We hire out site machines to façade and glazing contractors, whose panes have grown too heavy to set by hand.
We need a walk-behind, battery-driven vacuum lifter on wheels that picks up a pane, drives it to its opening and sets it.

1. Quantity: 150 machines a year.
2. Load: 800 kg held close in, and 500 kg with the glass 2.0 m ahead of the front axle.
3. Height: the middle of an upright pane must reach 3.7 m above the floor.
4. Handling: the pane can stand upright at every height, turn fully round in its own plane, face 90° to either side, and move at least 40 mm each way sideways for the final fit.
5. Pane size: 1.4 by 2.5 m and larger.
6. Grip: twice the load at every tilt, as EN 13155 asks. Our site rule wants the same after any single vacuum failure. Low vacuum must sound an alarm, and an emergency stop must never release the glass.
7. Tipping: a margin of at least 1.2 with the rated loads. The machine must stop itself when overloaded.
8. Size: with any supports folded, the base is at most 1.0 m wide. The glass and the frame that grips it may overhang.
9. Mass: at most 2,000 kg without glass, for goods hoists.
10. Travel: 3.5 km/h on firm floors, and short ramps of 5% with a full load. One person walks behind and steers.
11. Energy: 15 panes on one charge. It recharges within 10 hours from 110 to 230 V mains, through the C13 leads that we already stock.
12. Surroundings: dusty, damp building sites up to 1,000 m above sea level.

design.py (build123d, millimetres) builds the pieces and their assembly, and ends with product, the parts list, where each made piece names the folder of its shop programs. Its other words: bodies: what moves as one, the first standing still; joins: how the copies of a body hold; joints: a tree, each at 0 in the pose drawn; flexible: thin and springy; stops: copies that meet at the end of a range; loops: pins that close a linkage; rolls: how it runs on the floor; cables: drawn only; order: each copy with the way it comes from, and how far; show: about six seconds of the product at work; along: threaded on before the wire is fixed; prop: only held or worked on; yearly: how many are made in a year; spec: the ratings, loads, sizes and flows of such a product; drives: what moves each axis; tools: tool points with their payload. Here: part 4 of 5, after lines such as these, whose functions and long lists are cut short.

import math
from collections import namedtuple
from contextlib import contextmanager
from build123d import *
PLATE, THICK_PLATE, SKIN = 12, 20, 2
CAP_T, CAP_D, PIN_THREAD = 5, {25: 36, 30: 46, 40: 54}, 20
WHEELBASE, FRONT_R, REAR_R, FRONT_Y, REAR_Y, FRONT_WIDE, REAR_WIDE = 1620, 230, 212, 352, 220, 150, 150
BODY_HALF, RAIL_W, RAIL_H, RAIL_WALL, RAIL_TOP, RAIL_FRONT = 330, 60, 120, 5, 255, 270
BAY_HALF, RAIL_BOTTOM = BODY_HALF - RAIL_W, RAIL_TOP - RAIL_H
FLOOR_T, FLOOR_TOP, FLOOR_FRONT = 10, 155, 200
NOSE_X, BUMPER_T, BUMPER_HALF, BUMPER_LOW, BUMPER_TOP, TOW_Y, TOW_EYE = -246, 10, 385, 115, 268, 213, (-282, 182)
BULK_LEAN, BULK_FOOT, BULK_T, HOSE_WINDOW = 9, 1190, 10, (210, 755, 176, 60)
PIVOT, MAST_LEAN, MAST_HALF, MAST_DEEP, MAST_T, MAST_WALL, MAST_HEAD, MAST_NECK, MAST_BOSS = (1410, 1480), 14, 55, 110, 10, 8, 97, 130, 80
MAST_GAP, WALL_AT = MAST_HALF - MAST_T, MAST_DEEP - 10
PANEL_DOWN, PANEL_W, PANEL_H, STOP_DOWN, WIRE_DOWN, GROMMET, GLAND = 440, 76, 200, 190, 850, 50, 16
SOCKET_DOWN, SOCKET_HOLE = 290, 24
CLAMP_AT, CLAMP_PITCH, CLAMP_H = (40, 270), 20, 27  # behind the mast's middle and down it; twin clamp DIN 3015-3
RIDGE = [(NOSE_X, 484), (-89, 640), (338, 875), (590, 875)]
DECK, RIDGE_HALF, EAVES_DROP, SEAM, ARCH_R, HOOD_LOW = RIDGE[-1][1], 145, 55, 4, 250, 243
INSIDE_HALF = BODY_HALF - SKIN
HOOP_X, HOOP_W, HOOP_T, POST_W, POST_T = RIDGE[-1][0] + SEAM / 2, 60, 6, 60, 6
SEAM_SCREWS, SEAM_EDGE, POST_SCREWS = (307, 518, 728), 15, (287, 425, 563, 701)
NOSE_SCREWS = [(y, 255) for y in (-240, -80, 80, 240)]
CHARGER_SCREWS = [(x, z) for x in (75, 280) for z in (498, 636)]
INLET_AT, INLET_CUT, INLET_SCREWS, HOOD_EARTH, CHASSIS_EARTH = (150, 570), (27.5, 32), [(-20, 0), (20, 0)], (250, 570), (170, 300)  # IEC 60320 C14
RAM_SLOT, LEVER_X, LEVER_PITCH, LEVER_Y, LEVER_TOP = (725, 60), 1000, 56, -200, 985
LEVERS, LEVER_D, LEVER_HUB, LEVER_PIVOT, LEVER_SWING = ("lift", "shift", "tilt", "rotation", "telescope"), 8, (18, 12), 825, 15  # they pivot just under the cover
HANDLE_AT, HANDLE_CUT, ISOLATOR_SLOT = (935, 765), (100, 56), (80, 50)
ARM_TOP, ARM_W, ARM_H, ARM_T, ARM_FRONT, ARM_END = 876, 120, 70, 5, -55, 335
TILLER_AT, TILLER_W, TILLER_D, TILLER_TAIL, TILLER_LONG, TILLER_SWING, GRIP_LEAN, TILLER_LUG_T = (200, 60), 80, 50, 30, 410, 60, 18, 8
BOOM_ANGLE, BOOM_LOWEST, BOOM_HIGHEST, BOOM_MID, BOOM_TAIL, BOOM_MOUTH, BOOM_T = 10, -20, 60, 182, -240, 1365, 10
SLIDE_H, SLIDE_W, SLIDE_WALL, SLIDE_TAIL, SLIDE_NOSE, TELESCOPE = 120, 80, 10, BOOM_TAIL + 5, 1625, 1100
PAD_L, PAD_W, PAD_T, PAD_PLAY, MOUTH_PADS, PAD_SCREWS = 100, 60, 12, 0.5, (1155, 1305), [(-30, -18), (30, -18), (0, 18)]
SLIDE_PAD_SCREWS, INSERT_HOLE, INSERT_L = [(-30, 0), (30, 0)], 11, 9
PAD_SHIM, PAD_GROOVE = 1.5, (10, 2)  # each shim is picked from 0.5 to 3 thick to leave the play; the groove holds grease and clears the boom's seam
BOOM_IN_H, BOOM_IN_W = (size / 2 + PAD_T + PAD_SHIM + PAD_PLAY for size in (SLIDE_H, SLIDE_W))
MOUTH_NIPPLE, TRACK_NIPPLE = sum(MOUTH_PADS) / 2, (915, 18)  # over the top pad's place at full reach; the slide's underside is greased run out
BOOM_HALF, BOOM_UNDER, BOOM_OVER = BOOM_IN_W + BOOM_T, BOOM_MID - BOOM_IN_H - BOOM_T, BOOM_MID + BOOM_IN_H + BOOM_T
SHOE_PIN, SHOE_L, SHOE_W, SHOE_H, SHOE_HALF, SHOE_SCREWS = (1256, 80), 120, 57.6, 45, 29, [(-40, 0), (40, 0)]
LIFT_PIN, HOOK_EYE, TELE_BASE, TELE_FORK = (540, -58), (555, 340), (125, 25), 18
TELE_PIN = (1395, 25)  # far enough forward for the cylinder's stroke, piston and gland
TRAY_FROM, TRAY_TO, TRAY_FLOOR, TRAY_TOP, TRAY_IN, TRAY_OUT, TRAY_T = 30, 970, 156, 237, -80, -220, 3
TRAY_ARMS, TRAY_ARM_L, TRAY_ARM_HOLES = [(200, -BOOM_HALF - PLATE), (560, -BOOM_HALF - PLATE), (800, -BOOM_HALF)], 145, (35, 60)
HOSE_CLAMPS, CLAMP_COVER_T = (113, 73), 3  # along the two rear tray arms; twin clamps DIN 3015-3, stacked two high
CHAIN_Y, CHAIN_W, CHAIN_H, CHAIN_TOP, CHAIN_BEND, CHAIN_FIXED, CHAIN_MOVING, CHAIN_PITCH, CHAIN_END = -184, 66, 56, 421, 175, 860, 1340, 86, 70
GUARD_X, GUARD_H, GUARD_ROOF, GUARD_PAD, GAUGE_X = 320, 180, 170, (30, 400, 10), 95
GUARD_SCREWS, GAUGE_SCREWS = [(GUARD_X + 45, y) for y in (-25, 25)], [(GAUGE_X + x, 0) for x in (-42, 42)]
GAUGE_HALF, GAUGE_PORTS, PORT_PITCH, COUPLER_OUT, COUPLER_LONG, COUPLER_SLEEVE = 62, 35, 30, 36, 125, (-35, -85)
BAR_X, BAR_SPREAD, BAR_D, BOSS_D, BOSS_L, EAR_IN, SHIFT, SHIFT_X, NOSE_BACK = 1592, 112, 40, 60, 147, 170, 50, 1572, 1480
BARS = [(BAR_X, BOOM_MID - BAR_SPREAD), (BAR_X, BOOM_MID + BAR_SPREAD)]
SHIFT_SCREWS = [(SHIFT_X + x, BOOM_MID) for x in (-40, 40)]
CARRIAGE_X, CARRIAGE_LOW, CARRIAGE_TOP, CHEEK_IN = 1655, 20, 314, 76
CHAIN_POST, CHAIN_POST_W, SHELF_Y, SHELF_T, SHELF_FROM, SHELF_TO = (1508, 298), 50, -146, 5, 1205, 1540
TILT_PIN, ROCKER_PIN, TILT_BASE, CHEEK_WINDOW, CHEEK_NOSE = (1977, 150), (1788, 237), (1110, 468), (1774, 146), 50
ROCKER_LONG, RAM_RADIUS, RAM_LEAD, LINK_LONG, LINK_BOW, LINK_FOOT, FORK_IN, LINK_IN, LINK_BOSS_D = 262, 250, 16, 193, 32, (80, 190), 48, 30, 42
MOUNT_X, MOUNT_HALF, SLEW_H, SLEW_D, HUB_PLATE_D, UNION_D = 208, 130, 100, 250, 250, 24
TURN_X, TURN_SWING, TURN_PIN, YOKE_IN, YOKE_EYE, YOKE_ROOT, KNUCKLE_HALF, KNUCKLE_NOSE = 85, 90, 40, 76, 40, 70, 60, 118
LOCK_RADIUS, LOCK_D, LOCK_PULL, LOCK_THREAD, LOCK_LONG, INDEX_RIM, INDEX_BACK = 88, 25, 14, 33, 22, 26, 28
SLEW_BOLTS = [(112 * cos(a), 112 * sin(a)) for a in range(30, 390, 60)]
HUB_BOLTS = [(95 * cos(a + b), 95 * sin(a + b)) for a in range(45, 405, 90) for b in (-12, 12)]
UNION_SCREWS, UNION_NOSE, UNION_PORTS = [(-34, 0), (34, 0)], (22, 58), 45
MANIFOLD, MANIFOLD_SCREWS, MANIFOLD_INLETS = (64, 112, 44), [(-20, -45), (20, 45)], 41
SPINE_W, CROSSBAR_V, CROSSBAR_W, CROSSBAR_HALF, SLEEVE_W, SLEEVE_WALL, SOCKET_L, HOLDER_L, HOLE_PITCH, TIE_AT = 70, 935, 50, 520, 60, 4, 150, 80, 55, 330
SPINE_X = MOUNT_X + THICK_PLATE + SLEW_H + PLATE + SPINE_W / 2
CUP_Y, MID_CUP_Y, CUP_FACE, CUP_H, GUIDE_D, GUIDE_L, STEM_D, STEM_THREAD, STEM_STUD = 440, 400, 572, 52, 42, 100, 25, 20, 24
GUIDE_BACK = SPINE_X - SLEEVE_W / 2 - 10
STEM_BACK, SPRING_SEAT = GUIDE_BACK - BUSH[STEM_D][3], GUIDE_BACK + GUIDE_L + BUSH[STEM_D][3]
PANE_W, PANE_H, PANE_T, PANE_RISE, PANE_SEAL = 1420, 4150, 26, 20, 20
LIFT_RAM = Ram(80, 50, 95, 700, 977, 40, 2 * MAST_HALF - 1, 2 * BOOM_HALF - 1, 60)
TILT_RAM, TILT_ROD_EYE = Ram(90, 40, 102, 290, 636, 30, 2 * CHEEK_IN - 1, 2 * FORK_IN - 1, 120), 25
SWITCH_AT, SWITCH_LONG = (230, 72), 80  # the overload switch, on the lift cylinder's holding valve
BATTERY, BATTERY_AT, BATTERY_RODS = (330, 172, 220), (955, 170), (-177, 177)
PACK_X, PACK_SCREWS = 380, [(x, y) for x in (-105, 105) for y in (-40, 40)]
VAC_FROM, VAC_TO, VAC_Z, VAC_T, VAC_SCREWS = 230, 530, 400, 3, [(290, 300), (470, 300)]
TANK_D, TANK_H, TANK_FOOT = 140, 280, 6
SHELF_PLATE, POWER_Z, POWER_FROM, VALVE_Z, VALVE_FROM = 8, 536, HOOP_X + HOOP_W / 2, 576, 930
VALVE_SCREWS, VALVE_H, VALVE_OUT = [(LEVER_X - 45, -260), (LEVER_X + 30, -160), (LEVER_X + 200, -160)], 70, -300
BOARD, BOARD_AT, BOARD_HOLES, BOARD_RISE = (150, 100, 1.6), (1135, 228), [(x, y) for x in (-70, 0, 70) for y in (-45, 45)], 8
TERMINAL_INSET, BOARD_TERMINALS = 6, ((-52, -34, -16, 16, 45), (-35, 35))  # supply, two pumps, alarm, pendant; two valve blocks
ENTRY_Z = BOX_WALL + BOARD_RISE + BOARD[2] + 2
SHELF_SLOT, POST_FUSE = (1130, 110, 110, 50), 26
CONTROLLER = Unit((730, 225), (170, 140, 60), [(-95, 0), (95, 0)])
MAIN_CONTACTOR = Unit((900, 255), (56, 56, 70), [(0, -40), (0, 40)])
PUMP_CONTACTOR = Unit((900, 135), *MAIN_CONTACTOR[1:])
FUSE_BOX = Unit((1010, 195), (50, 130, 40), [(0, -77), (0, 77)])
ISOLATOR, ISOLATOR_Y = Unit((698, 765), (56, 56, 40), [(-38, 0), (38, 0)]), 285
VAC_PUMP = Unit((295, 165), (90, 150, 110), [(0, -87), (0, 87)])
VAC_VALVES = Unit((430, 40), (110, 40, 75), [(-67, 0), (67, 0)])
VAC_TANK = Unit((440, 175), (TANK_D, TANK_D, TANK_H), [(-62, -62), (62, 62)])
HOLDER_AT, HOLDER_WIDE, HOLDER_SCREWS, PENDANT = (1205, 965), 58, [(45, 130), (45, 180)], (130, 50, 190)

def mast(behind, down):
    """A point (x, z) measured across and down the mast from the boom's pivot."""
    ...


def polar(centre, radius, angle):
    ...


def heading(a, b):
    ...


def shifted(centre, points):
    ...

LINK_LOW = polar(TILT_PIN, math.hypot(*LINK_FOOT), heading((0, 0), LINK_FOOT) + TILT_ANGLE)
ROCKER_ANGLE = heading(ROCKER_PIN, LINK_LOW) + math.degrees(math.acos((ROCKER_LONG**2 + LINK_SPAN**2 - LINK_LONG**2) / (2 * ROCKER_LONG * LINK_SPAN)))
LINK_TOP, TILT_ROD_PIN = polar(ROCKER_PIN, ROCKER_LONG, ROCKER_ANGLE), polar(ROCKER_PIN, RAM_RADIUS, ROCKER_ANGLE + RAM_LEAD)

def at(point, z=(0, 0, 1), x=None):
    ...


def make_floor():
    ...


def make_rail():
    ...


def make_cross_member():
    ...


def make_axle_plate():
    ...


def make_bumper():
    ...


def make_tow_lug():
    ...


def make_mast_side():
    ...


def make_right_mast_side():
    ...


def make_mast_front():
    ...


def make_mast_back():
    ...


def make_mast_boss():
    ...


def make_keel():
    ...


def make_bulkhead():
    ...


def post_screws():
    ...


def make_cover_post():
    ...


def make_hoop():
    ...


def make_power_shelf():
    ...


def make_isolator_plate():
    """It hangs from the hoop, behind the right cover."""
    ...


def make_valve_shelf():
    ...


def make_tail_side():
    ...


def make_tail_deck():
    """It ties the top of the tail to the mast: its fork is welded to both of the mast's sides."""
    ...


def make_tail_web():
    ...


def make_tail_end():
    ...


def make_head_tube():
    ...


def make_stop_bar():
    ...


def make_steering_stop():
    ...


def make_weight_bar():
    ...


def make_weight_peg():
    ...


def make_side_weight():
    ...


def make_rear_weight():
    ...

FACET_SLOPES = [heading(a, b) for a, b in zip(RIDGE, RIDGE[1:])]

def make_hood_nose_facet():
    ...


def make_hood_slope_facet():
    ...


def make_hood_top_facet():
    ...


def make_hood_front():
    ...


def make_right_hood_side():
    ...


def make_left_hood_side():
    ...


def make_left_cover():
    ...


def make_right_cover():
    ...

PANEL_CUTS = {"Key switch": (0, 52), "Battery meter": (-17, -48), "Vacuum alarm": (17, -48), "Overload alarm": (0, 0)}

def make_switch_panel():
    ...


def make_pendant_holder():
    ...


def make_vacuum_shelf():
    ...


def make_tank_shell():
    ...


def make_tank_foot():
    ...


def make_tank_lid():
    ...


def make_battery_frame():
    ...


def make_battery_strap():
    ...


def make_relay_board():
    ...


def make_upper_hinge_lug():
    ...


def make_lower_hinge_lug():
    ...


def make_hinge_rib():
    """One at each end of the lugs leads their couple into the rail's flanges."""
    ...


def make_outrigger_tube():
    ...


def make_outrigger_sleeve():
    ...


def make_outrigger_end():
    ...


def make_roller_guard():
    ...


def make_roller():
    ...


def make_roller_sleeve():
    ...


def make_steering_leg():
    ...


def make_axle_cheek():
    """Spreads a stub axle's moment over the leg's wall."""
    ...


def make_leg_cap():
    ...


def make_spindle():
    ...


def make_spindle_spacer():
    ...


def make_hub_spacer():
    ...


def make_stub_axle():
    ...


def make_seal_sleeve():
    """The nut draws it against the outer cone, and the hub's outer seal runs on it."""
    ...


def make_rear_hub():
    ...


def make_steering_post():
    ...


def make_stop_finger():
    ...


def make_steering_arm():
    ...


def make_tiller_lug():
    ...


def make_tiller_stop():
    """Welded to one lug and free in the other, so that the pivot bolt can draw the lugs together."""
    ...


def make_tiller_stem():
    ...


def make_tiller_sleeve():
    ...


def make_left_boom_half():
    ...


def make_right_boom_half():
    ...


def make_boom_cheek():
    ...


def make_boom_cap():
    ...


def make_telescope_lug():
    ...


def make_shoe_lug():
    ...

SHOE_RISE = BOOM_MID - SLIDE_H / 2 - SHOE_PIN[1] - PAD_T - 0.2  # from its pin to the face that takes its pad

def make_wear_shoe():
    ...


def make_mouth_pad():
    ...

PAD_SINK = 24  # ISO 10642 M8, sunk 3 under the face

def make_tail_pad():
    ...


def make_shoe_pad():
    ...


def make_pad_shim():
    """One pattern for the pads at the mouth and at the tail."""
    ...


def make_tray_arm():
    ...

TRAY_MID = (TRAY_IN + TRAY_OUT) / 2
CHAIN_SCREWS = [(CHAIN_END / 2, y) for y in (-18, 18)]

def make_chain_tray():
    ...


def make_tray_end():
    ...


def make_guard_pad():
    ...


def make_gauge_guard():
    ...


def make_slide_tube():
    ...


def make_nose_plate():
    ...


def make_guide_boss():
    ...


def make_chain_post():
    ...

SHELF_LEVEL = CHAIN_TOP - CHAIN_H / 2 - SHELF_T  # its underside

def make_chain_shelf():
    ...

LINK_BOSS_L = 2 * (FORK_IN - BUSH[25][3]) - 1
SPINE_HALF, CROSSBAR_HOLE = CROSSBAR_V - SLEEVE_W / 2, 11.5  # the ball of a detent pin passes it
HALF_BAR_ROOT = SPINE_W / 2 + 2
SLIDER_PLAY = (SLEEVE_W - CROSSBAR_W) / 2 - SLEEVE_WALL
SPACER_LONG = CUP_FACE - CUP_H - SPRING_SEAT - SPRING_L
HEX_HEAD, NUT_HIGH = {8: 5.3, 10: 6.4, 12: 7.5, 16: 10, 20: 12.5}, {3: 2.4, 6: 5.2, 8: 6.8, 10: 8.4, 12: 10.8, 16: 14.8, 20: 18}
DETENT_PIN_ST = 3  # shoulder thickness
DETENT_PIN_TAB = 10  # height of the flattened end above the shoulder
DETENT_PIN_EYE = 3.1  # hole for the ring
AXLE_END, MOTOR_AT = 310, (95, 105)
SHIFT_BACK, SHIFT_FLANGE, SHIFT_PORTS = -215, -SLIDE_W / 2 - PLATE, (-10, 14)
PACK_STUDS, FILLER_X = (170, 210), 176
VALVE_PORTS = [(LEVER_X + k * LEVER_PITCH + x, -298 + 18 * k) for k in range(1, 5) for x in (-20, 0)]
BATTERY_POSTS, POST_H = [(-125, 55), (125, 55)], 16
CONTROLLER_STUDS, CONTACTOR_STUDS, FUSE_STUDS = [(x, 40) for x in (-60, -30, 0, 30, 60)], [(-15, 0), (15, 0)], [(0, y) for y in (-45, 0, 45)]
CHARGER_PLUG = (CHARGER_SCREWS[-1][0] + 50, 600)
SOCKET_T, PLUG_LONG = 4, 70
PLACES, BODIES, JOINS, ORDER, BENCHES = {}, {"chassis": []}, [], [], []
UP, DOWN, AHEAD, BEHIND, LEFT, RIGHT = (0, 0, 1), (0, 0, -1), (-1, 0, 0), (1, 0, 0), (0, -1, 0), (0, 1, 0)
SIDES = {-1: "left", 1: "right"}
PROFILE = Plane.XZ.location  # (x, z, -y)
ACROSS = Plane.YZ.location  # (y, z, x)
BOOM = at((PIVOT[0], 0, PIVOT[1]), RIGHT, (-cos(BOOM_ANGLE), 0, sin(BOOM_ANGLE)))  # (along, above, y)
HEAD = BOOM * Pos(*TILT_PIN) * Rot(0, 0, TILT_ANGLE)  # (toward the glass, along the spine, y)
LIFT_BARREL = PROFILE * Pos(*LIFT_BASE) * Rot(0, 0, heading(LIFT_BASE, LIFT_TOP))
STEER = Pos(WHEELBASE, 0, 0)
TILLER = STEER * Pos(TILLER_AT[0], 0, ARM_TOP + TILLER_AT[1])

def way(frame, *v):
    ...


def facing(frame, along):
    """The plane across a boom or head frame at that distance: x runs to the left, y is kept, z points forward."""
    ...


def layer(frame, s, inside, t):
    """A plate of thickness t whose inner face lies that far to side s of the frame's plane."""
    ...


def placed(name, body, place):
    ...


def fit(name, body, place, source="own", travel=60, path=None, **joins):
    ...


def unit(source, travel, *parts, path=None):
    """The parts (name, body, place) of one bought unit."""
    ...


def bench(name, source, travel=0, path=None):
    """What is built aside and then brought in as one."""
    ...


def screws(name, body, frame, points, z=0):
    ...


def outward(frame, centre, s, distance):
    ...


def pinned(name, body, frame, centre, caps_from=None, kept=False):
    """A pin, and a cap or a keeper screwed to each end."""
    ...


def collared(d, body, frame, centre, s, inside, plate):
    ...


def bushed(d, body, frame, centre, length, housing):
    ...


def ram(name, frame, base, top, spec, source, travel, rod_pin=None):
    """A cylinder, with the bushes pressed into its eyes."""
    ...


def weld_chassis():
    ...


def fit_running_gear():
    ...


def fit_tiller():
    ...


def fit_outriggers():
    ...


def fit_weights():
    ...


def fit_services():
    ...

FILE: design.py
def fit_boom():
    b, fore, over, under = "boom", way(BOOM, 1, 0, 0), way(BOOM, 0, 1, 0), way(BOOM, 0, -1, 0)
    level = lambda w: BOOM * at((0, w, 0), (0, 1, 0), (1, 0, 0))  # (along, -y, above)
    sunk = PAD_T - (PAD_SINK - 2.24 * 8) / 2  # where a screw's head lies in its pad
    with bench("boom", over, 260):
        halves = {1: fit("Right boom half", b, BOOM * Pos(0, BOOM_MID, BOOM_IN_W), None)}
        halves[-1] = fit("Left boom half", b, BOOM * Pos(0, BOOM_MID, -BOOM_IN_W) * Rot(180, 0, 0), LEFT, weld=[halves[1]])
        fit("Boom cap", b, facing(BOOM, BOOM_TAIL - BOOM_T) * Pos(0, BOOM_MID), way(BOOM, -1, 0, 0), weld=halves.values())
        fit("Guard pad", b, level(BOOM_OVER), weld=halves.values())
        for s in SIDES:
            fit("Telescope lug", b, layer(BOOM, s, TELE_FORK, PLATE), under, weld=[halves[s]])
            fit("Shoe lug", b, layer(BOOM, s, SHOE_HALF, PLATE), under, weld=[halves[s]])
        cheeks = [fit("Boom cheek", b, layer(BOOM, s, BOOM_HALF, PLATE), (0, s, 0), weld=[halves[s]]) for s in SIDES]
        for s, cheek in zip(SIDES, cheeks):
            collared(50, b, BOOM, (0, 0), s, BOOM_HALF, cheek)
            collared(LIFT_RAM.pin, b, BOOM, LIFT_PIN, s, BOOM_HALF, cheek)
        for u, y in TRAY_ARMS:
            fit("Tray arm", b, level(TRAY_FLOOR - TRAY_T - PLATE) * Pos(u, -y), LEFT, weld=[cheeks[0] if y < -BOOM_HALF else halves[-1]])
        with bench("slide", fore, 1650):
            slide = fit("Slide tube", "slide", BOOM * at((SLIDE_TAIL, BOOM_MID, 0), (1, 0, 0), (0, 1, 0)), None)
            plates = [fit("Nose plate", "slide", layer(BOOM, s, SLIDE_W / 2, PLATE), (0, s, 0), weld=[slide]) for s in SIDES]
            bosses = [fit("Guide boss", "slide", outward(BOOM, bar, 1, -BOSS_L / 2), travel=160, weld=plates) for bar in BARS]
            post = fit("Chain post", "slide", outward(BOOM, CHAIN_POST, -1, SLIDE_W / 2 + PLATE), weld=plates[:1])
            fit("Chain shelf", "slide", level(SHELF_LEVEL) * Pos(0, -CHAIN_Y), LEFT, weld=[post])
            for bar, housing in zip(BARS, bosses):
                bushed(BAR_D, "slide", BOOM, bar, BOSS_L, housing)
            for turn, half in ((0, SLIDE_W / 2), (90, SLIDE_H / 2), (180, SLIDE_W / 2), (270, SLIDE_H / 2)):
                pad = BOOM * Pos(SLIDE_TAIL + PAD_L / 2, BOOM_MID) * Rot(turn, 0, 0) * Pos(0, 0, half)
                fit("Pad shim", "slide", pad)
                fit("Tail pad", "slide", pad * Pos(0, 0, PAD_SHIM))
                screws("Countersunk screw M8x20", "slide", pad, SLIDE_PAD_SCREWS, PAD_SHIM + sunk)
        pads = [(layer(BOOM * Pos(u, BOOM_MID), s, BOOM_IN_W - PAD_SHIM - PAD_T, PAD_T), (0, s, 0), u) for s in SIDES for u in MOUTH_PADS]
        pads.append((BOOM * Pos(MOUTH_PADS[1], BOOM_MID + BOOM_IN_H - PAD_SHIM) * Rot(90, 0, 0), over, MOUTH_PADS[1]))
        for k, (place, out, u) in enumerate(pads):
            shim, face = (PAD_T, PAD_T + PAD_SHIM + BOOM_T) if Vector(way(place, 0, 0, 1)).dot(Vector(out)) > 0 else (-PAD_SHIM, -PAD_SHIM - BOOM_T)
            seats = [place * at((x, y, face), (0, 0, face)) for x, y in PAD_SCREWS]
            with bench(f"pad {k + 1}", None, path=[way(BOOM, BOOM_MOUTH + PAD_L / 2 + 2 - u, 0, 0), [70 * v for v in out]]):
                pad = fit("Mouth pad", b, place, None)
                for seat in seats:
                    fit("Pad insert", b, seat * Pos(0, 0, -BOOM_T - PAD_SHIM - INSERT_L), travel=20, press=[pad])
                fit("Pad shim", b, place * Pos(0, 0, shim), out, 20)
            for seat in seats:
                fit("Button screw M8x20", b, seat, travel=25)
        with bench("shoe", under, 80):
            fit("Wear shoe", b, BOOM * Pos(SHOE_PIN[0], SHOE_PIN[1] + SHOE_RISE - SHOE_H / 2, -SHOE_W / 2), None)
            sole = level(SHOE_PIN[1] + SHOE_RISE) * Pos(SHOE_PIN[0], 0)
            fit("Shoe pad", b, sole)
            screws("Countersunk screw M8x20", b, sole, SHOE_SCREWS, sunk)
        pinned("Short pin", b, BOOM, SHOE_PIN)
        for s in SIDES:
            for nipple in (outward(BOOM, (MOUTH_NIPPLE, BOOM_MID), s, BOOM_HALF), level(BOOM_OVER) * Pos(TRACK_NIPPLE[0], s * TRACK_NIPPLE[1])):
                fit("Grease nipple", b, nipple, travel=15)
        place = BOOM * Pos(*TELE_BASE) * Rot(180, 0, 0)
        unit(under, 160, ("Telescope barrel", b, place), ("Telescope rod", "slide", place))
        pinned("Telescope pin", b, BOOM, TELE_BASE, caps_from=under)
        pinned("Nose pin", "slide", BOOM, TELE_PIN)
    pinned("Boom pin", b, BOOM, (0, 0), kept=True)
    pinned("Lift rod pin", b, BOOM, LIFT_PIN, kept=True)
    top = level(BOOM_OVER + GUARD_PAD[2])
    fit("Gauge block", b, top * Pos(GAUGE_X, 0))
    screws("Button screw M8x16", b, top, GAUGE_SCREWS, 8)
    for y in (-34, 34):
        fit("Vacuum gauge", b, top * Pos(GAUGE_X, y, 60))
    for s in SIDES:
        port = BOOM * Pos(GAUGE_X + s * PORT_PITCH / 2, BOOM_OVER + GUARD_PAD[2] + GAUGE_PORTS, GAUGE_HALF)
        unit(RIGHT, 30, ("Coupler elbow", b, port), ("Coupler sleeve", b, port))
    fit("Gauge guard", b, facing(BOOM, GUARD_X) * Pos(0, BOOM_OVER + GUARD_PAD[2] + TRAY_T + GUARD_H / 2), over)
    screws("Button screw M8x12", b, top, GUARD_SCREWS, TRAY_T)
    with bench("tray", LEFT, 200):
        tray = fit("Chain tray", b, level(TRAY_FLOOR) * Pos(0, -TRAY_MID) * Rot(180, 0, 0), None)
        fit("Tray end", b, facing(BOOM, TRAY_TO) * Pos(-TRAY_MID, (TRAY_TOP + TRAY_FLOOR - TRAY_T) / 2), weld=[tray])
    screws("Button screw M8x12", b, level(TRAY_FLOOR), [(u, h - y) for u, y in TRAY_ARMS for h in TRAY_ARM_HOLES])
    for u, y in TRAY_ARMS[:2]:
        for h in HOSE_CLAMPS:
            stack = level(TRAY_FLOOR - TRAY_T - PLATE) * Pos(u, h - y) * Rot(180, 0, 90)
            for k in range(2):
                fit("Hose clamp", b, stack * Pos(0, 0, k * CLAMP_H))
            fit("Clamp cover", b, stack * Pos(0, 0, 2 * CLAMP_H))
            fit("Clamp screw, thread lock", b, stack * Pos(0, 0, 2 * CLAMP_H + CLAMP_COVER_T), travel=75)
    unit(over, 120, ("Chain lower run", b, BOOM * Pos(0, 0, CHAIN_Y)), ("Chain top run", "slide", BOOM * Pos(0, 0, CHAIN_Y)))
    for body, u, w in ((b, CHAIN_FIXED, TRAY_FLOOR - TRAY_T), ("slide", CHAIN_MOVING, SHELF_LEVEL)):
        screws("Button screw M8x16", body, level(w) * Rot(180, 0, 0), shifted((u, CHAIN_Y), CHAIN_SCREWS))

def fit_wrist():
    c, fore, over = "carriage", way(BOOM, 1, 0, 0), way(BOOM, 0, 1, 0)
    shift = BOOM * Pos(SHIFT_X, BOOM_MID)
    unit(LEFT, 260, ("Shift barrel", "slide", shift), ("Shift rod", c, shift))
    for p in SHIFT_SCREWS:
        fit("Hex bolt M10x20", "slide", outward(BOOM, p, -1, 10 - SHIFT_FLANGE), travel=25)
    with bench("carriage", fore, 700):
        plate = fit("Carriage plate", c, facing(BOOM, CARRIAGE_X), None)
        for s, name in ((-1, "Left ear"), (1, "Right ear")):
            fit(name, c, layer(BOOM, s, EAR_IN, THICK_PLATE), way(BOOM, -1, 0, 0), weld=[plate])
            cheek = fit("Head cheek", c, layer(BOOM, s, CHEEK_IN, PLATE), fore, 30, weld=[plate])
            for centre in (TILT_PIN, ROCKER_PIN, TILT_BASE):
                collared(30, c, BOOM, centre, s, CHEEK_IN, cheek)
    for bar in BARS:
        pinned("Guide bar", c, BOOM, bar)
    fit("Hex bolt M12x40", c, outward(BOOM, (SHIFT_X, BOOM_MID), 1, EAR_IN + THICK_PLATE))
    rocker, link = BOOM * Pos(*ROCKER_PIN) * Rot(0, 0, ROCKER_ANGLE), BOOM * Pos(*LINK_TOP) * Rot(0, 0, heading(LINK_TOP, LINK_LOW))
    with bench("rocker", over, 250):
        housing = fit("Tilt boss", "rocker", outward(rocker, (0, 0), 1, -BOSS_L / 2), None)
        for s in SIDES:
            fit("Rocker plate", "rocker", layer(rocker, s, FORK_IN, PLATE), (0, s, 0), weld=[housing])
        bushed(30, "rocker", rocker, (0, 0), BOSS_L, housing)
    pinned("Tilt pin", c, BOOM, ROCKER_PIN)
    upright = HEAD * at((TURN_X, 0, 0), (0, 1, 0), (1, 0, 0))  # on the side turn's axis
    with bench("knuckle", way(HEAD, 1, 0, 0), 250):
        plate = fit("Index plate", "knuckle", layer(upright, -1, KNUCKLE_HALF, PLATE), None)
        lugs = [fit("Tilt lug", "knuckle", layer(HEAD, s, FORK_IN, PLATE), way(HEAD, 0, 1, 0), weld=[plate]) for s in SIDES]
        housing = fit("Tilt boss", "knuckle", outward(HEAD, (0, 0), 1, -BOSS_L / 2), travel=160, weld=lugs)
        web = fit("Knuckle web", "knuckle", layer(upright, 1, KNUCKLE_HALF - PLATE - 4, PLATE), way(HEAD, 1, 0, 0), 120, weld=lugs)
        post = fit("Guide boss", "knuckle", outward(upright, (0, 0), -1, -BOSS_L / 2), travel=160, weld=[plate, web])
        bushed(30, "knuckle", HEAD, (0, 0), BOSS_L, housing)
        bushed(TURN_PIN, "knuckle", upright, (0, 0), BOSS_L, post)
    pinned("Tilt pin", c, BOOM, TILT_PIN)
    with bench("yoke", way(HEAD, 1, 0, 0), 150):
        mount = fit("Slew mount", "yoke", facing(HEAD, MOUNT_X), None)
        for s, name in ((-1, "Lower yoke plate"), (1, "Upper yoke plate")):
            fit(name, "yoke", layer(upright, s, YOKE_IN, THICK_PLATE), way(HEAD, -1, 0, 0), weld=[mount])
        slew = facing(HEAD, MOUNT_X + THICK_PLATE)
        unit(way(HEAD, 1, 0, 0), 70, ("Union body", "yoke", slew), ("Union shaft", "cup frame", slew))
        screws("Cap screw M6x20", "yoke", slew, UNION_SCREWS, 6)
        unit(way(HEAD, 1, 0, 0), 200, ("Slew housing", "yoke", slew), ("Slew ring", "cup frame", slew))
        screws("Cap screw M12x40", "yoke", facing(HEAD, MOUNT_X) * Rot(0, 180, 0), SLEW_BOLTS)
    pinned("Turn pin", "yoke", upright, (0, 0))
    lock = outward(upright, (LOCK_RADIUS, 0), -1, YOKE_IN + THICK_PLATE)
    unit(way(lock, 0, 0, 1), 50, ("Lock body", "yoke", lock), ("Lock bolt", "turn lock", lock))
    with bench("link", way(link, 0, 1, 0), 150):
        plates = [fit("Link plate", "link", layer(link, s, LINK_IN, PLATE), (0, s, 0)) for s in SIDES]
        bosses = [fit("Link boss", "link", outward(link, (x, 0), 1, -LINK_BOSS_L / 2), travel=110, weld=plates) for x in (0, LINK_LONG)]
        for x, housing in zip((0, LINK_LONG), bosses):
            bushed(25, "link", link, (x, 0), LINK_BOSS_L, housing)
    pinned("Link pin", "rocker", BOOM, LINK_TOP)
    pinned("Link pin", "knuckle", BOOM, LINK_LOW)
    ram("Tilt", BOOM, TILT_BASE, TILT_ROD_PIN, TILT_RAM, over, 150, TILT_ROD_EYE)
    pinned("Tilt pin", c, BOOM, TILT_BASE)
    pinned("Link pin", "rocker", BOOM, TILT_ROD_PIN)


CUP_DROP = (SLEEVE_W + GUIDE_D) / 2 - SLIDER_PLAY  # the hand screw draws the slider up by its play
CUPS = [(v, s * (CUP_Y if v else MID_CUP_Y)) for v in (CROSSBAR_V, 0, -CROSSBAR_V) for s in SIDES]


def fit_cup_frame():
    f, fore = "cup frame", way(HEAD, 1, 0, 0)
    lying = lambda v, y, s=1: HEAD * at((SPINE_X, v, y), (0, 0, s), (1, 0, 0))
    front = lambda n, v, y: facing(HEAD, n) * Pos(-y, v)

    def bolted(v, y):
        fit("Shoulder screw 10x60", f, front(SPINE_X + SLEEVE_W / 2, v, y), travel=90)
        fit("Lock nut M8", f, front(SPINE_X - SLEEVE_W / 2, v, y) * Rot(180, 0, 0), travel=30)

    with bench("spine", fore, 150):
        plate = fit("Hub plate", f, facing(HEAD, SPINE_X - SPINE_W / 2 - PLATE), None)
        spine = fit("Spine", f, HEAD * at((SPINE_X, -SPINE_HALF, 0), (0, 1, 0), (1, 0, 0)), fore, weld=[plate])
        for s in SIDES:
            fit("Socket", f, lying(s * CROSSBAR_V, -SOCKET_L / 2), way(HEAD, 0, s, 0), weld=[spine])
            fit("Socket", f, lying(0, s * SPINE_W / 2, s), weld=[spine])
    screws("Cap screw M12x30", f, facing(HEAD, SPINE_X - SPINE_W / 2), HUB_BOLTS)
    fit("Cup manifold", f, facing(HEAD, SPINE_X + SPINE_W / 2), travel=110)
    screws("Cap screw M4x50", f, facing(HEAD, SPINE_X + SPINE_W / 2), MANIFOLD_SCREWS, MANIFOLD[2])
    for s in SIDES:
        fit("Crossbar", f, lying(s * CROSSBAR_V, -CROSSBAR_HALF), travel=620)
        bolted(s * CROSSBAR_V, 0)
        fit("Half crossbar", f, lying(0, s * HALF_BAR_ROOT, s), travel=170)
        bolted(0, s * 3 * HOLE_PITCH)
    tie = placed("Tube tie", f, HEAD * at((SPINE_X, TIE_AT, 0), (0, 1, 0), (1, 0, 0)))
    ORDER.append({"put": [tie], "in_place": "tied"})
    JOINS.append([tie, spine, "tie"])
    for k, (v, y) in enumerate(CUPS):
        stem, top = lambda n: front(n, v - CUP_DROP, y), lambda h: HEAD * at((SPINE_X, v + h, y), (0, 1, 0))
        with bench(f"cup {k + 1}", (0, math.copysign(1, y), 0), 200):
            slider = fit("Cup slider", f, lying(v + SLIDER_PLAY, y - HOLDER_L / 2), None)
            fit("Weld nut M10", f, top(SLEEVE_W / 2 + SLIDER_PLAY), weld=[slider])
            guide = fit("Stem guide", f, stem(GUIDE_BACK), way(HEAD, 0, -1, 0), weld=[slider])
            bushed(STEM_D, f, stem(GUIDE_BACK + GUIDE_L / 2), (0, 0), GUIDE_L, guide)
            with bench(f"stem {k + 1}", fore, 180):
                unit(None, 0, ("Cup back", f, stem(CUP_FACE - CUP_H)), ("Cup seal", f, stem(CUP_FACE - CUP_H)))
                fit("Cup stem", f, stem(STEM_BACK), way(HEAD, -1, 0, 0), 30)
                fit("Stem spacer", f, stem(CUP_FACE - CUP_H - SPACER_LONG), way(HEAD, -1, 0, 0), 270)
                fit("Cup spring", f, stem(SPRING_SEAT), way(HEAD, -1, 0, 0), 180)
            fit("Pin cap 25", f, stem(STEM_BACK) * Rot(180, 0, 0))
            fit("Button screw M10x20", f, stem(STEM_BACK - CAP_T) * Rot(180, 0, 0), travel=25)
        seat, eye = front(SPINE_X - SLEEVE_W / 2, v, y) * Rot(180, 0, 0), DETENT_PIN_ST + DETENT_PIN_TAB - DETENT_PIN_EYE / 2 - 1.5
        detent, ring = unit(way(seat, 0, 0, 1), 80, ("Detent pin", f, seat), ("Detent ring", f, seat * Pos(0, 0, eye) * Rot(-90, 0, 0) * Pos(0, 0, -eye)))
        JOINS.extend([[detent, slider, "snap"], [ring, detent, "linked"]])
        fit("Star knob", f, top(CROSSBAR_W / 2 + 20), travel=30)


def fit_covers():
    c = "chassis"
    with bench("hood", UP, path=[[-10, 0, 0], [0, 0, 260], [-500, 0, 0]]):
        facets = []
        for name, (x, z), slope in zip(("Hood nose facet", "Hood slope facet", "Hood top facet"), RIDGE, FACET_SLOPES):
            facets.append(fit(name, c, Pos(x, 0, z) * Rot(0, -slope, 0), weld=facets[-1:]))
        sides = [fit(name, c, layer(PROFILE, -s, INSIDE_HALF, SKIN), (0, s, 0), weld=facets) for s, name in ((-1, "Left hood side"), (1, "Right hood side"))]
        fit("Hood front", c, ACROSS * Pos(0, 0, NOSE_X - SKIN), AHEAD, weld=[facets[0], *sides])
        fit("Charger", c, at((0, -INSIDE_HALF, CHARGER_SCREWS[0][1] + CHARGER_SCREWS[-1][1]), RIGHT, BEHIND), RIGHT)
        for p in CHARGER_SCREWS:
            fit("Button screw M6x12", c, outward(PROFILE, p, 1, BODY_HALF), travel=20)
        inlet, inside = at((INLET_AT[0], BODY_HALF, INLET_AT[1]), RIGHT, AHEAD), lambda p, depth, x=UP: at((p[0], INSIDE_HALF - depth, p[1]), LEFT, x)
        fit("Mains inlet", c, inlet)
        screws("Countersunk screw M3x10", c, inlet, INLET_SCREWS, 3)
        for p in shifted(INLET_AT, INLET_SCREWS):
            fit("Lock nut M3", c, inside(p, 0), travel=30)
        fit("Button screw M6x20", c, outward(PROFILE, HOOD_EARTH, -1, BODY_HALF), travel=30)
        fit("Nut M6", c, inside(HOOD_EARTH, 0), travel=30)
        for k, toward in enumerate((AHEAD, DOWN)):
            fit("Earth tag", c, inside(HOOD_EARTH, NUT_HIGH[6] + k, toward), travel=30)
        fit("Lock nut M6", c, inside(HOOD_EARTH, NUT_HIGH[6] + 2), travel=30)
    for p in NOSE_SCREWS:
        fit("Button screw M6x12", c, outward(ACROSS, p, -1, SKIN - NOSE_X), travel=20)
    for s, name in ((-1, "Left cover"), (1, "Right cover")):
        with bench(name.lower(), UP, path=[[0, 0, 190 if s < 0 else 10], [0, 360 * s, 0]]):
            cover = fit(name, c, Pos(0, s * (RIDGE_HALF - 40), DECK), None)
            fit("Edge trim", c, Pos(0, 0, DECK + SKIN / 2) * Rot(90 - 90 * s, 0, 0), (0.7, -0.7 * s, 0), 30, clamp=[cover])
            if s > 0:
                fit("Cover handle", c, at((HANDLE_AT[0], BODY_HALF, HANDLE_AT[1]), RIGHT, AHEAD), travel=30, snap=[cover])
        for p in post_screws() + [(HOOP_X + e, z) for e in (-SEAM_EDGE, SEAM_EDGE) for z in SEAM_SCREWS]:
            fit("Button screw M6x8", c, outward(PROFILE, p, -s, BODY_HALF), travel=20)
    for k, axis in enumerate(LEVERS):
        fit("Lever knob", f"{axis} lever", Pos(LEVER_X + k * LEVER_PITCH, LEVER_Y, LEVER_TOP), travel=20)
    glass = facing(HEAD, CUP_FACE) * Pos(0, PANE_RISE)
    unit(way(HEAD, 1, 0, 0), 100, ("Pane", "cup frame", glass), ("Pane seal", "cup frame", glass))


for stage in (weld_chassis, fit_running_gear, fit_tiller, fit_outriggers, fit_weights, fit_services, fit_boom, fit_wrist, fit_cup_frame, fit_covers):
    stage()


def copies(name, shape):
    return [place * shape for place in PLACES[name]]


# ---------------------------------------------------------------- Hoses, tubes and wiring

HOSE, TUBE, HEAVY, PHASE, LEAD = 12, 10, 10, 8, 6  # DN6 hose, vacuum tube, 25 mm2, 16 mm2, control lead
SHEATH, RED, BLUE_TUBE, EARTH = "black rubber", "#c8433a plastic", "#2c3590 plastic", "#8fb52c plastic"
CIRCUITS = {-1: RED, 1: BLUE_TUBE}
CABLES = []


def on(body, frame, *points):
    return [(body, (frame * Pos(*p)).position) for p in points]


def fixed(*points):
    return on("chassis", Location(), *points)


def in_mast(*points):
    """Points given behind the mast's middle, down it, and across."""
    return fixed(*((mast(behind, down)[0], y, mast(behind, down)[1]) for behind, down, y in points))


def lay(d, finish, *runs):
    """A line from the first corner to the last that rounds off those between; after a corner on no body it hangs free."""
    corners = [corner for run in runs for corner in run]
    legs = [(*a, b[1]) for a, b in zip(corners, corners[1:])]
    stations = [(body, (a + b) / 2, b - a) for body, a, b in legs if body]
    stations[0], stations[-1] = (*corners[0], stations[0][2]), (*corners[-1], stations[-1][2])
    CABLES.append({"d": d, "finish": finish, "through": [[body, [round(v, 1) for v in p], [round(v, 3) for v in along.normalized()]] for body, p, along in stations]})


def lay_hoses():
    top, window, coupling, moving = VALVE_Z + SHELF_PLATE + VALVE_H + 12, HOSE_WINDOW[1], CHAIN_FIXED + CHAIN_END, CHAIN_MOVING + CHAIN_END
    tilt, slew = BOOM * Pos(*TILT_BASE) * Rot(0, 0, heading(TILT_BASE, TILT_ROD_PIN)), facing(HEAD, MOUNT_X + THICK_PLATE)
    for k in range(2):
        g = 20 * k
        # Pressure and return; lift
        lay(HOSE, SHEATH, fixed((PACK_X + 70, g - 10, 295), (600 + g, g - 10, 295), (600 + g, -255 - g, 400), (780, -255 - g, 636), (LEVER_X + LEVER_PITCH - 25, -255 - g, 636)))
        lay(HOSE, SHEATH, fixed((LEVER_X - 25, -210 + g, 625), (820, -210 + g, 625)), on("lift barrel", LIFT_BARREL, (200 - 2 * g, 68, 190 - g), (200 - 2 * g, 68, 20)))
        # From the chain's moving end to the tilt cylinder, the slewing motor and the shift cylinder.
        # The motor's hoses, like the union's tubes, hang in a free bow on the right of the head, with slack for the tilt and the side turn together
        lay(HOSE, SHEATH, on("slide", BOOM, (moving, 408 + g, -205), (1610, 400 + g, -205), (1740 - g, 420 + g, -200), (1730 - g, 555 - g / 2, -185), (1600, 580 - g / 2, -140)),
            on("carriage", BOOM, (1330, 595 - g / 2, -100), (1130 + g, 610 - g / 2, -50), (1130 + g, 510 + g / 2, -190 + g / 2)), on("tilt barrel", tilt, (160 - g, 84, -200 + g), (160 - g, 84, -20)))
        lay(HOSE, SHEATH, on("slide", BOOM, (moving, 408 + g, -185), (1590, 400 + g, -178), (1660 - g, 500, -160), (1560, 600 - g, -50)),
            on("carriage", BOOM, (1540, 600 - g, 100)), on(None, BOOM, (1680 + g, 460 - g, 250)), on("yoke", slew, (-310 + g, -130 - g, 48), (-215, -130 - g, 48)))
        lay(HOSE, SHEATH, on("slide", BOOM, (1040, CHAIN_TOP - CHAIN_H / 2 - 2, -175 - g), (1150, 330, -175 - g), (1320, BOOM_MID + SHIFT_PORTS[k], SHIFT_BACK + 25), (SHIFT_X - 130, BOOM_MID + SHIFT_PORTS[k], SHIFT_BACK + 25)))
    # Four pairs leave the valves through the bulkhead, climb behind the mast and are clamped under the tray: three for the chain, the last for the telescope
    for n, (x, y) in enumerate(VALVE_PORTS):
        pair, outer = divmod(n, 2)
        z, lane, w, out = window + 12 - 24 * outer, -199 + 27 * pair, 108 + 18 * outer, 20 * outer - 14 * pair
        clamped = TRAY_FLOOR - TRAY_T - PLATE - (1.5 - outer) * CLAMP_H, TRAY_ARMS[0][1] - HOSE_CLAMPS[pair // 2] + (pair % 2 - 0.5) * CLAMP_PITCH
        bundle = fixed((x, y, top), (x, y, z), (x + 120, y, z), (1490, y, z), (1485 + out, y + 20, 920), (1540 + out / 2, lane, 1180))
        bundle += on("boom", BOOM, (-110 - 20 * outer, w - 60, lane), *((u, *clamped) for u in (120, 250, 390, 760)))
        lay(HOSE, SHEATH, bundle, on("boom", BOOM, *([(850, w, lane), (coupling, w, lane)] if pair < 3 else
                                                     [(950 - 20 * outer, 50, -110), (880 - 20 * outer, -90 + 10 * outer, -10), (650, -115 + 20 * outer, 100), (450, -105 + 20 * outer, 95), (290 + 30 * outer, -33, 115), (290 + 30 * outer, -33, 20)])))


def lay_vacuum():
    deck, gauges, coupling, moving = VAC_Z + VAC_T, BOOM_OVER + GUARD_PAD[2] + GAUGE_PORTS, CHAIN_FIXED + CHAIN_END, CHAIN_MOVING + CHAIN_END
    valves, elbow = deck + VAC_VALVES.size[2], deck + TANK_FOOT + TANK_H + 26
    for s, finish in CIRCUITS.items():
        y, g, pump, port = s * VAC_VALVES.at[1], 14 * s, s * VAC_PUMP.at[1] + 46, GAUGE_X + s * PORT_PITCH / 2
        lay(TUBE, finish, fixed((VAC_PUMP.at[0], pump, deck + VAC_PUMP.size[2]), (VAC_PUMP.at[0], pump, 660), (390, y, 660), (390, y, valves)))
        lay(TUBE, finish, fixed((VAC_TANK.at[0], s * (VAC_TANK.at[1] - 26), elbow), (VAC_TANK.at[0], y, elbow), (VAC_TANK.at[0], y, 610), (VAC_TANK.at[0], y, valves)))
        clamp = [(CLAMP_AT[0] - s * CLAMP_PITCH / 2, CLAMP_AT[1] + down, MAST_HALF + CLAMP_H / 2) for down in (110, 50, 0, -50)]
        lay(TUBE, finish, fixed((470, y, valves), (470, y, 700), (560, 150 + g, 765), (1000, 150 + g, 755), (1400 - g, 150 + g, 755), (1400 - g, 130 + g, 960)), in_mast(*clamp, (clamp[0][0], 150, GAUGE_HALF + 2 * COUPLER_OUT)),
            on("boom", BOOM, (port, 60, GAUGE_HALF + COUPLER_OUT), (port, gauges - COUPLER_LONG, GAUGE_HALF + COUPLER_OUT)))
        lay(TUBE, finish, on("boom", BOOM, (port, gauges, -GAUGE_HALF), (port, gauges, -116 + g), (200, 185, -116 + g), (500, 180, -116 + g), (coupling, 180, -116 + g)))
        lay(TUBE, SHEATH, on("slide", BOOM, (moving, 421 + g / 2, -163), (1540, 421 + g / 2, -160), (1540, 570 + g / 2, -170)),
            on("carriage", BOOM, (1470, 590 + g / 2, 80)), on(None, BOOM, (1740, 360 + g / 2, 260)),
            on("yoke", HEAD, (MOUNT_X - 25, g / 2 - 70, 170), (MOUNT_X - 9, g / 2 - 10, 60), (MOUNT_X - 9, g / 2, UNION_D - 1)))
        # Each passage of the union has a tube of its own to its half of the manifold.
        front = SPINE_X + SPINE_W / 2 + MANIFOLD[2]
        lay(TUBE, finish, on("cup frame", HEAD, (front + UNION_PORTS, s * UNION_NOSE[0] / 2, 0), (front + UNION_PORTS, s * MANIFOLD_INLETS, 0), (front, s * MANIFOLD_INLETS, 0)))
    # The cups take turns, so that either circuit holds the pane in balance.
    face, back = SPINE_X + SPINE_W / 2 + 22, CUP_FACE - CUP_H
    ways = [(-1, [(face, 30, 32), (face, 60, 170), (face, 230, 150), (face - 16, 270, 7), (face - 16, 390, 7), (face - 12, 600, 7), (face, 850, 10), (face + 20, 860, -200)]),
            (1, [(face, 56, -14), (face, 110, -14), (face, 190, -110), (face - 16, 270, -7), (face - 16, 390, -7), (face - 12, 600, -7), (face + 14, 800, 20), (face + 50, 1060, 120), (face + 30, 800, 330)]),
            (1, [(face, 0, -32), (face, 0, -120), (face, -170, -200)]),
            (-1, [(face, 0, 32), (face, 0, 120), (face, -170, 250)]),
            (-1, [(face, -56, 14), (face, -160, 40), (face - 8, -500, 14), (face, -860, -10), (face + 20, -1120, -160)]),
            (1, [(face, -56, -14), (face - 8, -300, -14), (face, -520, -60), (face, -780, -260), (face, -790, 60), (face + 30, -1000, 110), (face + 30, -1190, 200), (face + 30, -1180, 440)])]
    for (v, y), (s, corners) in zip(CUPS, ways):
        lay(TUBE, CIRCUITS[s], on("cup frame", HEAD, *corners, (back - 90, v - CUP_DROP - 70, y), (back, v - CUP_DROP - 70, y)))


def studs(unit_sizes, places):
    return [(*p, POWER_Z + SHELF_PLATE + unit_sizes.size[2] + 12) for p in shifted(unit_sizes.at, places)]


def jumper(d, finish, a, b, z):
    """From one upright stud to another, at that height."""
    lay(d, finish, fixed(a, (*a[:2], z), (*b[:2], z), b))

def lay_wiring():
    post = FLOOR_TOP + BATTERY[2] + POST_H
    (left_plus, left_minus), (right_plus, right_minus) = ([(BATTERY_AT[0] - s * x, s * (BATTERY_AT[1] - y), post) for x, y in BATTERY_POSTS] for s in SIDES)
    *phases, minus, plus = studs(CONTROLLER, CONTROLLER_STUDS)
    (main_out, main_in), (pump_out, pump_in) = (studs(c, CONTACTOR_STUDS) for c in (MAIN_CONTACTOR, PUMP_CONTACTOR))
    fuse_in, bar, fuse_out = studs(FUSE_BOX, FUSE_STUDS)
    lay(HEAVY, RED, fixed(left_plus, (*left_plus[:2], 470), (900, -80, 490), (900, 80, 490), (*right_minus[:2], 470), right_minus))
    cut_in, cut_out = ((ISOLATOR.at[0] + x, ISOLATOR_Y - ISOLATOR.size[2] - 12, ISOLATOR.at[1]) for x, _ in CONTACTOR_STUDS)
    lay(HEAVY, RED, fixed((*right_plus[:2], post + POST_FUSE), (*right_plus[:2], 460), (1165, 112, 480), (1165, 112, 810), (760, 165, 815), (cut_in[0], 165, cut_in[2] + 20), (cut_in[0], 200, cut_in[2]), cut_in))
    lay(HEAVY, RED, fixed(cut_out, (cut_out[0], 190, cut_out[2]), (800, 200, 790), (fuse_in[0], 190, 790), (*fuse_in[:2], 690), fuse_in))
    lay(HEAVY, SHEATH, fixed(left_minus, (*left_minus[:2], 490), (980, -110, 520), (960, 80, 520), (1040, 100, 470), (1115, 100, 490), (1115, 100, 720), (*bar[:2], 720), bar))
    jumper(HEAVY, RED, fuse_out, main_in, 690)
    jumper(HEAVY, RED, main_out, plus, 674)
    jumper(HEAVY, RED, main_out, pump_in, 720)
    jumper(HEAVY, SHEATH, bar, minus, 760)
    for finish, start, y, g in ((RED, pump_out, PACK_STUDS[0], 0), (SHEATH, minus, PACK_STUDS[1], 20)):
        lay(HEAVY, finish, fixed(start, (*start[:2], 730 - g), (660, y, 730 - g), (565, y, 690 - g), (570, y, FLOOR_TOP + 98), (PACK_X + 78, y, FLOOR_TOP + 98)))
    motor = FRONT_R + MOTOR_AT[1]
    for k, stud_top in enumerate(phases):
        x, z = MOTOR_AT[0] + 22 * k - 22, 560 - 16 * k
        lay(PHASE, SHEATH, fixed(stud_top, (*stud_top[:2], 690 - 12 * k), (stud_top[0] - 10, 120, 690 - 12 * k), (580, 0, z), (220, 0, z), (x, -100, z), (x, -100, motor + 90)))
    shelf = POWER_Z + SHELF_PLATE
    front, side = CONTROLLER.at[0] - CONTROLLER.size[0] / 2, CONTROLLER.at[1] - CONTROLLER.size[1] / 2
    fuses = lambda x, y, z=20: (FUSE_BOX.at[0] + 25 * x, y, shelf + z)
    lay(LEAD, SHEATH, fixed((front, 160, shelf + 20), (570, 160, shelf + 20), (540, 0, 500), (220, 0, 500), (170, -205, 480), (MOTOR_AT[0], -205, 470), (MOTOR_AT[0], -205, motor + 55)))  # brake, Hall sensors
    lay(8, SHEATH, fixed((CHARGER_PLUG[0], -300, CHARGER_PLUG[1]), (560, -290, 620), (650, -150, 790), (660, 130, 800), (900, 190, 790), (935, 190, 700), (935, 190, shelf + 20), fuses(-1, 190)))  # charger
    lay(LEAD, SHEATH, fixed(*((x, MAIN_CONTACTOR.at[1], shelf + 45) for x in (front + CONTROLLER.size[0], 840, MAIN_CONTACTOR.at[0] - 28))))  # main contactor's coil
    lay(LEAD, SHEATH, fixed(*((x, y, shelf + 25) for x, y in ((front + CONTROLLER.size[0], 168), (830, 168), (857, 152), (PUMP_CONTACTOR.at[0] - 28, 152)))))  # fused feed of the pump contactor's coil circuit
    # The levers' switches, the overload switch on the lift cylinder and the pump contactor's coil; the overload switch and the controller's creep input
    plug = lambda z, *corners: on("lift barrel", LIFT_BARREL, (SWITCH_AT[0] + SWITCH_LONG, SWITCH_AT[1], z), (SWITCH_AT[0] + SWITCH_LONG + 40, SWITCH_AT[1], z), *corners)
    lay(LEAD, SHEATH, fixed((LEVER_X + 10, LEVER_Y + 25, 620), (LEVER_X + 10, -110, 620), (950, -20, 660), (860, 70, 640), (830, 135, 600), (PUMP_CONTACTOR.at[0] - 28, 135, 600)))
    lay(LEAD, SHEATH, plug(4, (SWITCH_AT[0] + SWITCH_LONG + 60, SWITCH_AT[1] + 20, -40)), fixed((845, 80, 585), (845, 120, 585), (PUMP_CONTACTOR.at[0] - 28, 120, 585)))
    lay(LEAD, SHEATH, plug(-4, (SWITCH_AT[0] + SWITCH_LONG + 40, SWITCH_AT[1] + 30, -50)), fixed((front + 60, 90, shelf + 40), (front + 60, side, shelf + 40)))
    # Mains: inlet to charger; earth from the inlet to the hood's stud, and on to the chassis
    (x, z), tabs, stud_y = INLET_AT, BODY_HALF - 32, INSIDE_HALF - NUT_HIGH[6]
    lay(8, SHEATH, fixed((x - 7, tabs, z + 3), (x - 7, 200, z + 3), (0, 100, 610), (-10, -300, 550), (CHARGER_SCREWS[0][0] - 12, -300, 550)))
    lay(4, EARTH, fixed((x, tabs, z + 7), (x, tabs - 34, z + 7), (x + 44, tabs - 34, z), (x + 44, stud_y - 0.5, z), (HOOD_EARTH[0] - 21, stud_y - 0.5, HOOD_EARTH[1])))
    lay(4, EARTH, fixed((HOOD_EARTH[0], stud_y - 1.5, HOOD_EARTH[1] - 21), (HOOD_EARTH[0], stud_y - 1.5, 500), (210, 230, 490), (CHASSIS_EARTH[0], 230, 400), (CHASSIS_EARTH[0], BAY_HALF - PLATE - 3, 360),
                        (CHASSIS_EARTH[0], BAY_HALF - PLATE - 2, CHASSIS_EARTH[1] + 20)))
    # The relay board's terminals, through the entries of its box: the inner row, then the outer
    inner, outer = ([(BOARD_AT[0] + x, BOARD_AT[1] + s * (BOARD[1] / 2 - 1), shelf + ENTRY_Z) for x in row] for s, row in zip(SIDES, BOARD_TERMINALS))

    def rising(p, z):
        out = lambda d: p[1] + math.copysign(d, p[1] - BOARD_AT[1])
        return fixed(p, (p[0], out(8), p[2]), (p[0], out(40), p[2]), (p[0], out(40), p[2] + 40), (p[0], out(40), z))

    lay(LEAD, SHEATH, fixed(inner[0], (inner[0][0], 170, inner[0][2]), (inner[0][0], 140, inner[0][2]), fuses(1, 140, ENTRY_Z)))
    for k, s in enumerate(SIDES):
        z, y = 670 + 10 * k, s * VAC_PUMP.at[1] - 25
        lay(LEAD, SHEATH, rising(inner[k + 1], z), fixed((1060, 85, z), (600, 85, z), (340, 85, z), (VAC_PUMP.at[0] - 20, y, z), (VAC_PUMP.at[0], y, 560), (VAC_PUMP.at[0], y, VAC_Z + VAC_T + 91)))
        lay(8, SHEATH, rising(outer[k], z), fixed((1040, 305, z), (610, 305, z), (550, 250, 460 - 12 * k), (560, s * VAC_VALVES.at[1], 460 - 12 * k), (VAC_VALVES.at[0] + 55, s * VAC_VALVES.at[1], 460 - 12 * k)))

    def into_mast(k, behind):
        """Through the hole in its front wall, and up a lane of its own; the seventh takes the middle."""
        y, down = polar((0, WIRE_DOWN), 13 * (k < 6), 60 * k)
        return in_mast((-180, down, 130), (-180, down, y), (behind, down, y), (behind, 760, y))

    def unit_end(name, deep, behind, y=0):
        across, down = PANEL_CUTS[name]
        return in_mast((behind, PANEL_DOWN + down, y - across), (WALL_AT + MAST_WALL / 2 + SKIN - deep, PANEL_DOWN + down, y - across))

    stop = lambda s, y, behind: in_mast((behind, STOP_DOWN, y), (s * (WALL_AT + MAST_WALL / 2 - 45), STOP_DOWN, y))
    logic = lambda x, z: fixed((front + x, side, shelf + 40), (front + x, 100, shelf + 40), (860, 100, z))
    lay(LEAD, SHEATH, fixed(fuses(1, 152, 32), (1060, 152, shelf + 32), (1060, 152, shelf + 90)), into_mast(0, 10), unit_end("Key switch", 45, 10, 4))
    lay(LEAD, SHEATH, unit_end("Key switch", 45, 25, -4)[::-1], in_mast((15, 400, -32)), stop(1, -5, 15))
    lay(LEAD, SHEATH, stop(1, 5, 15)[::-1], stop(-1, 5, -15))
    lay(LEAD, SHEATH, logic(150, 660), into_mast(1, -20), stop(-1, -5, -20))
    lay(LEAD, SHEATH, logic(120, 690), into_mast(2, -5), unit_end("Battery meter", 40, -5))
    lay(LEAD, SHEATH, rising(inner[3], 700), into_mast(3, -35), unit_end("Vacuum alarm", 40, -35))
    lay(LEAD, SHEATH, rising(inner[4], 720), into_mast(4, -50), in_mast((-40, STOP_DOWN + 70, 0), (-WALL_AT, STOP_DOWN + 70, 0), (-170, STOP_DOWN + 70, 0), (-170, STOP_DOWN + 140, -30)),
        fixed((1180, -70, 1170), (1130, -50, 1000), (1060, 60, 1000), (1065, 86, 1080), (HOLDER_AT[0] - PENDANT[0] / 2, 86, 1080)))
    lay(LEAD, SHEATH, fixed((PUMP_CONTACTOR.at[0] + 28, 120, shelf + 55), (970, 120, shelf + 55), (990, 110, 660)), into_mast(6, -65), unit_end("Overload alarm", 40, -65))
    lay(LEAD, SHEATH, unit_end("Key switch", 45, 32, 10)[::-1], unit_end("Overload alarm", 40, 32, 10))  # the overload release
    lay(LEAD, SHEATH, logic(90, 720), into_mast(5, 0), in_mast((-10, 560, 32), (0, SOCKET_DOWN + 60, 30), (20, SOCKET_DOWN, 0), (WALL_AT + MAST_WALL / 2 - 16, SOCKET_DOWN, 0)))
    lay(LEAD, SHEATH, in_mast((WALL_AT + MAST_WALL / 2 + PLUG_LONG, SOCKET_DOWN, 0), (240, SOCKET_DOWN, 0)), fixed((1560, 50, 1020), (WHEELBASE - 10, 20, 960), (WHEELBASE + 30, 0, ARM_TOP + 60)),
        on("steering", STEER, (80, 0, ARM_TOP + 10), (110, 0, ARM_TOP + 10)), on("tiller", TILLER, (-20, 0, -50), (-20, 0, 20), (-22, 0, TILLER_LONG - 55)))


for stage in (lay_hoses, lay_vacuum, lay_wiring):
    stage()


if __name__ == "__main__":
    assembly = Compound(children=[
        *copies("Floor", make_floor()),  # Floor
        *copies("Rail", make_rail()),  # Rail
        *copies("Cross member", make_cross_member()),  # Cross member
        *copies("Axle plate", make_axle_plate()),  # Axle plate
        *copies("Bumper", make_bumper()),  # Bumper
        *copies("Tow lug", make_tow_lug()),  # Tow lug
        *copies("Mast side", make_mast_side()),  # Mast side
        *copies("Right mast side", make_right_mast_side()),  # Right mast side
        *copies("Mast front", make_mast_front()),  # Mast front
        *copies("Mast back", make_mast_back()),  # Mast back
        *copies("Mast boss", make_mast_boss()),  # Mast boss
        *copies("Keel", make_keel()),  # Keel
        *copies("Bulkhead", make_bulkhead()),  # Bulkhead
        *copies("Cover post", make_cover_post()),  # Cover post
        *copies("Hoop", make_hoop()),  # Hoop
        *copies("Power shelf", make_power_shelf()),  # Power shelf
        *copies("Isolator plate", make_isolator_plate()),  # Isolator plate
        *copies("Valve shelf", make_valve_shelf()),  # Valve shelf
        *copies("Tail side", make_tail_side()),  # Tail side
        *copies("Tail deck", make_tail_deck()),  # Tail deck
        *copies("Tail web", make_tail_web()),  # Tail web
        *copies("Tail end", make_tail_end()),  # Tail end
        *copies("Weight bar", make_weight_bar()),  # Weight bar
        *copies("Weight peg", make_weight_peg()),  # Weight peg
        *copies("Head tube", make_head_tube()),  # Head tube
        *copies("Stop bar", make_stop_bar()),  # Stop bar
        *copies("Steering stop", make_steering_stop()),  # Steering stop
        *copies("Hinge rib", make_hinge_rib()),  # Hinge rib
        *copies("Upper hinge lug", make_upper_hinge_lug()),  # Upper hinge lug
        *copies("Lower hinge lug", make_lower_hinge_lug()),  # Lower hinge lug
        *copies("Side weight", make_side_weight()),  # Side weight
        *copies("Rear weight", make_rear_weight()),  # Rear weight
        *copies("Hood nose facet", make_hood_nose_facet()),  # Hood nose facet
        *copies("Hood slope facet", make_hood_slope_facet()),  # Hood slope facet
        *copies("Hood top facet", make_hood_top_facet()),  # Hood top facet
        *copies("Hood front", make_hood_front()),  # Hood front
        *copies("Left hood side", make_left_hood_side()),  # Left hood side
        *copies("Right hood side", make_right_hood_side()),  # Right hood side
        *copies("Left cover", make_left_cover()),  # Left cover
        *copies("Right cover", make_right_cover()),  # Right cover
        *copies("Switch panel", make_switch_panel()),  # Switch panel
        *copies("Pendant holder", make_pendant_holder()),  # Pendant holder
        *copies("Vacuum shelf", make_vacuum_shelf()),  # Vacuum shelf
        *copies("Tank shell", make_tank_shell()),  # Tank shell
        *copies("Tank foot", make_tank_foot()),  # Tank foot
        *copies("Tank lid", make_tank_lid()),  # Tank lid
        *copies("Battery frame", make_battery_frame()),  # Battery frame
        *copies("Battery strap", make_battery_strap()),  # Battery strap
        *copies("Relay board", make_relay_board()),  # Relay board
        *copies("Outrigger tube", make_outrigger_tube()),  # Outrigger tube
        *copies("Outrigger sleeve", make_outrigger_sleeve()),  # Outrigger sleeve
        *copies("Outrigger end", make_outrigger_end()),  # Outrigger end
        *copies("Roller guard", make_roller_guard()),  # Roller guard
        *copies("Roller", make_roller()),  # Roller
        *copies("Roller sleeve", make_roller_sleeve()),  # Roller sleeve
        *copies("Steering leg", make_steering_leg()),  # Steering leg
        *copies("Axle cheek", make_axle_cheek()),  # Axle cheek
        *copies("Leg cap", make_leg_cap()),  # Leg cap
        *copies("Spindle", make_spindle()),  # Spindle
        *copies("Spindle spacer", make_spindle_spacer()),  # Spindle spacer
        *copies("Hub spacer", make_hub_spacer()),  # Hub spacer
        *copies("Stub axle", make_stub_axle()),  # Stub axle
        *copies("Seal sleeve", make_seal_sleeve()),  # Seal sleeve
        *copies("Rear hub", make_rear_hub()),  # Rear hub
        *copies("Steering post", make_steering_post()),  # Steering post
        *copies("Stop finger", make_stop_finger()),  # Stop finger
        *copies("Steering arm", make_steering_arm()),  # Steering arm
        *copies("Tiller lug", make_tiller_lug()),  # Tiller lug
        *copies("Tiller stop", make_tiller_stop()),  # Tiller stop
        *copies("Tiller stem", make_tiller_stem()),  # Tiller stem
        *copies("Tiller sleeve", make_tiller_sleeve()),  # Tiller sleeve
        *copies("Left boom half", make_left_boom_half()),  # Left boom half
        *copies("Right boom half", make_right_boom_half()),  # Right boom half
        *copies("Boom cheek", make_boom_cheek()),  # Boom cheek
        *copies("Boom cap", make_boom_cap()),  # Boom cap
        *copies("Telescope lug", make_telescope_lug()),  # Telescope lug
        *copies("Shoe lug", make_shoe_lug()),  # Shoe lug
        *copies("Wear shoe", make_wear_shoe()),  # Wear shoe
        *copies("Shoe pad", make_shoe_pad()),  # Shoe pad
        *copies("Mouth pad", make_mouth_pad()),  # Mouth pad
        *copies("Tail pad", make_tail_pad()),  # Tail pad
        *copies("Pad shim", make_pad_shim()),  # Pad shim
        *copies("Tray arm", make_tray_arm()),  # Tray arm
        *copies("Chain tray", make_chain_tray()),  # Chain tray
        *copies("Tray end", make_tray_end()),  # Tray end
        *copies("Guard pad", make_guard_pad()),  # Guard pad
        *copies("Gauge guard", make_gauge_guard()),  # Gauge guard
        *copies("Slide tube", make_slide_tube()),  # Slide tube
        *copies("Nose plate", make_nose_plate()),  # Nose plate
        *copies("Guide boss", make_guide_boss()),  # Guide boss
        *copies("Chain post", make_chain_post()),  # Chain post
        *copies("Chain shelf", make_chain_shelf()),  # Chain shelf
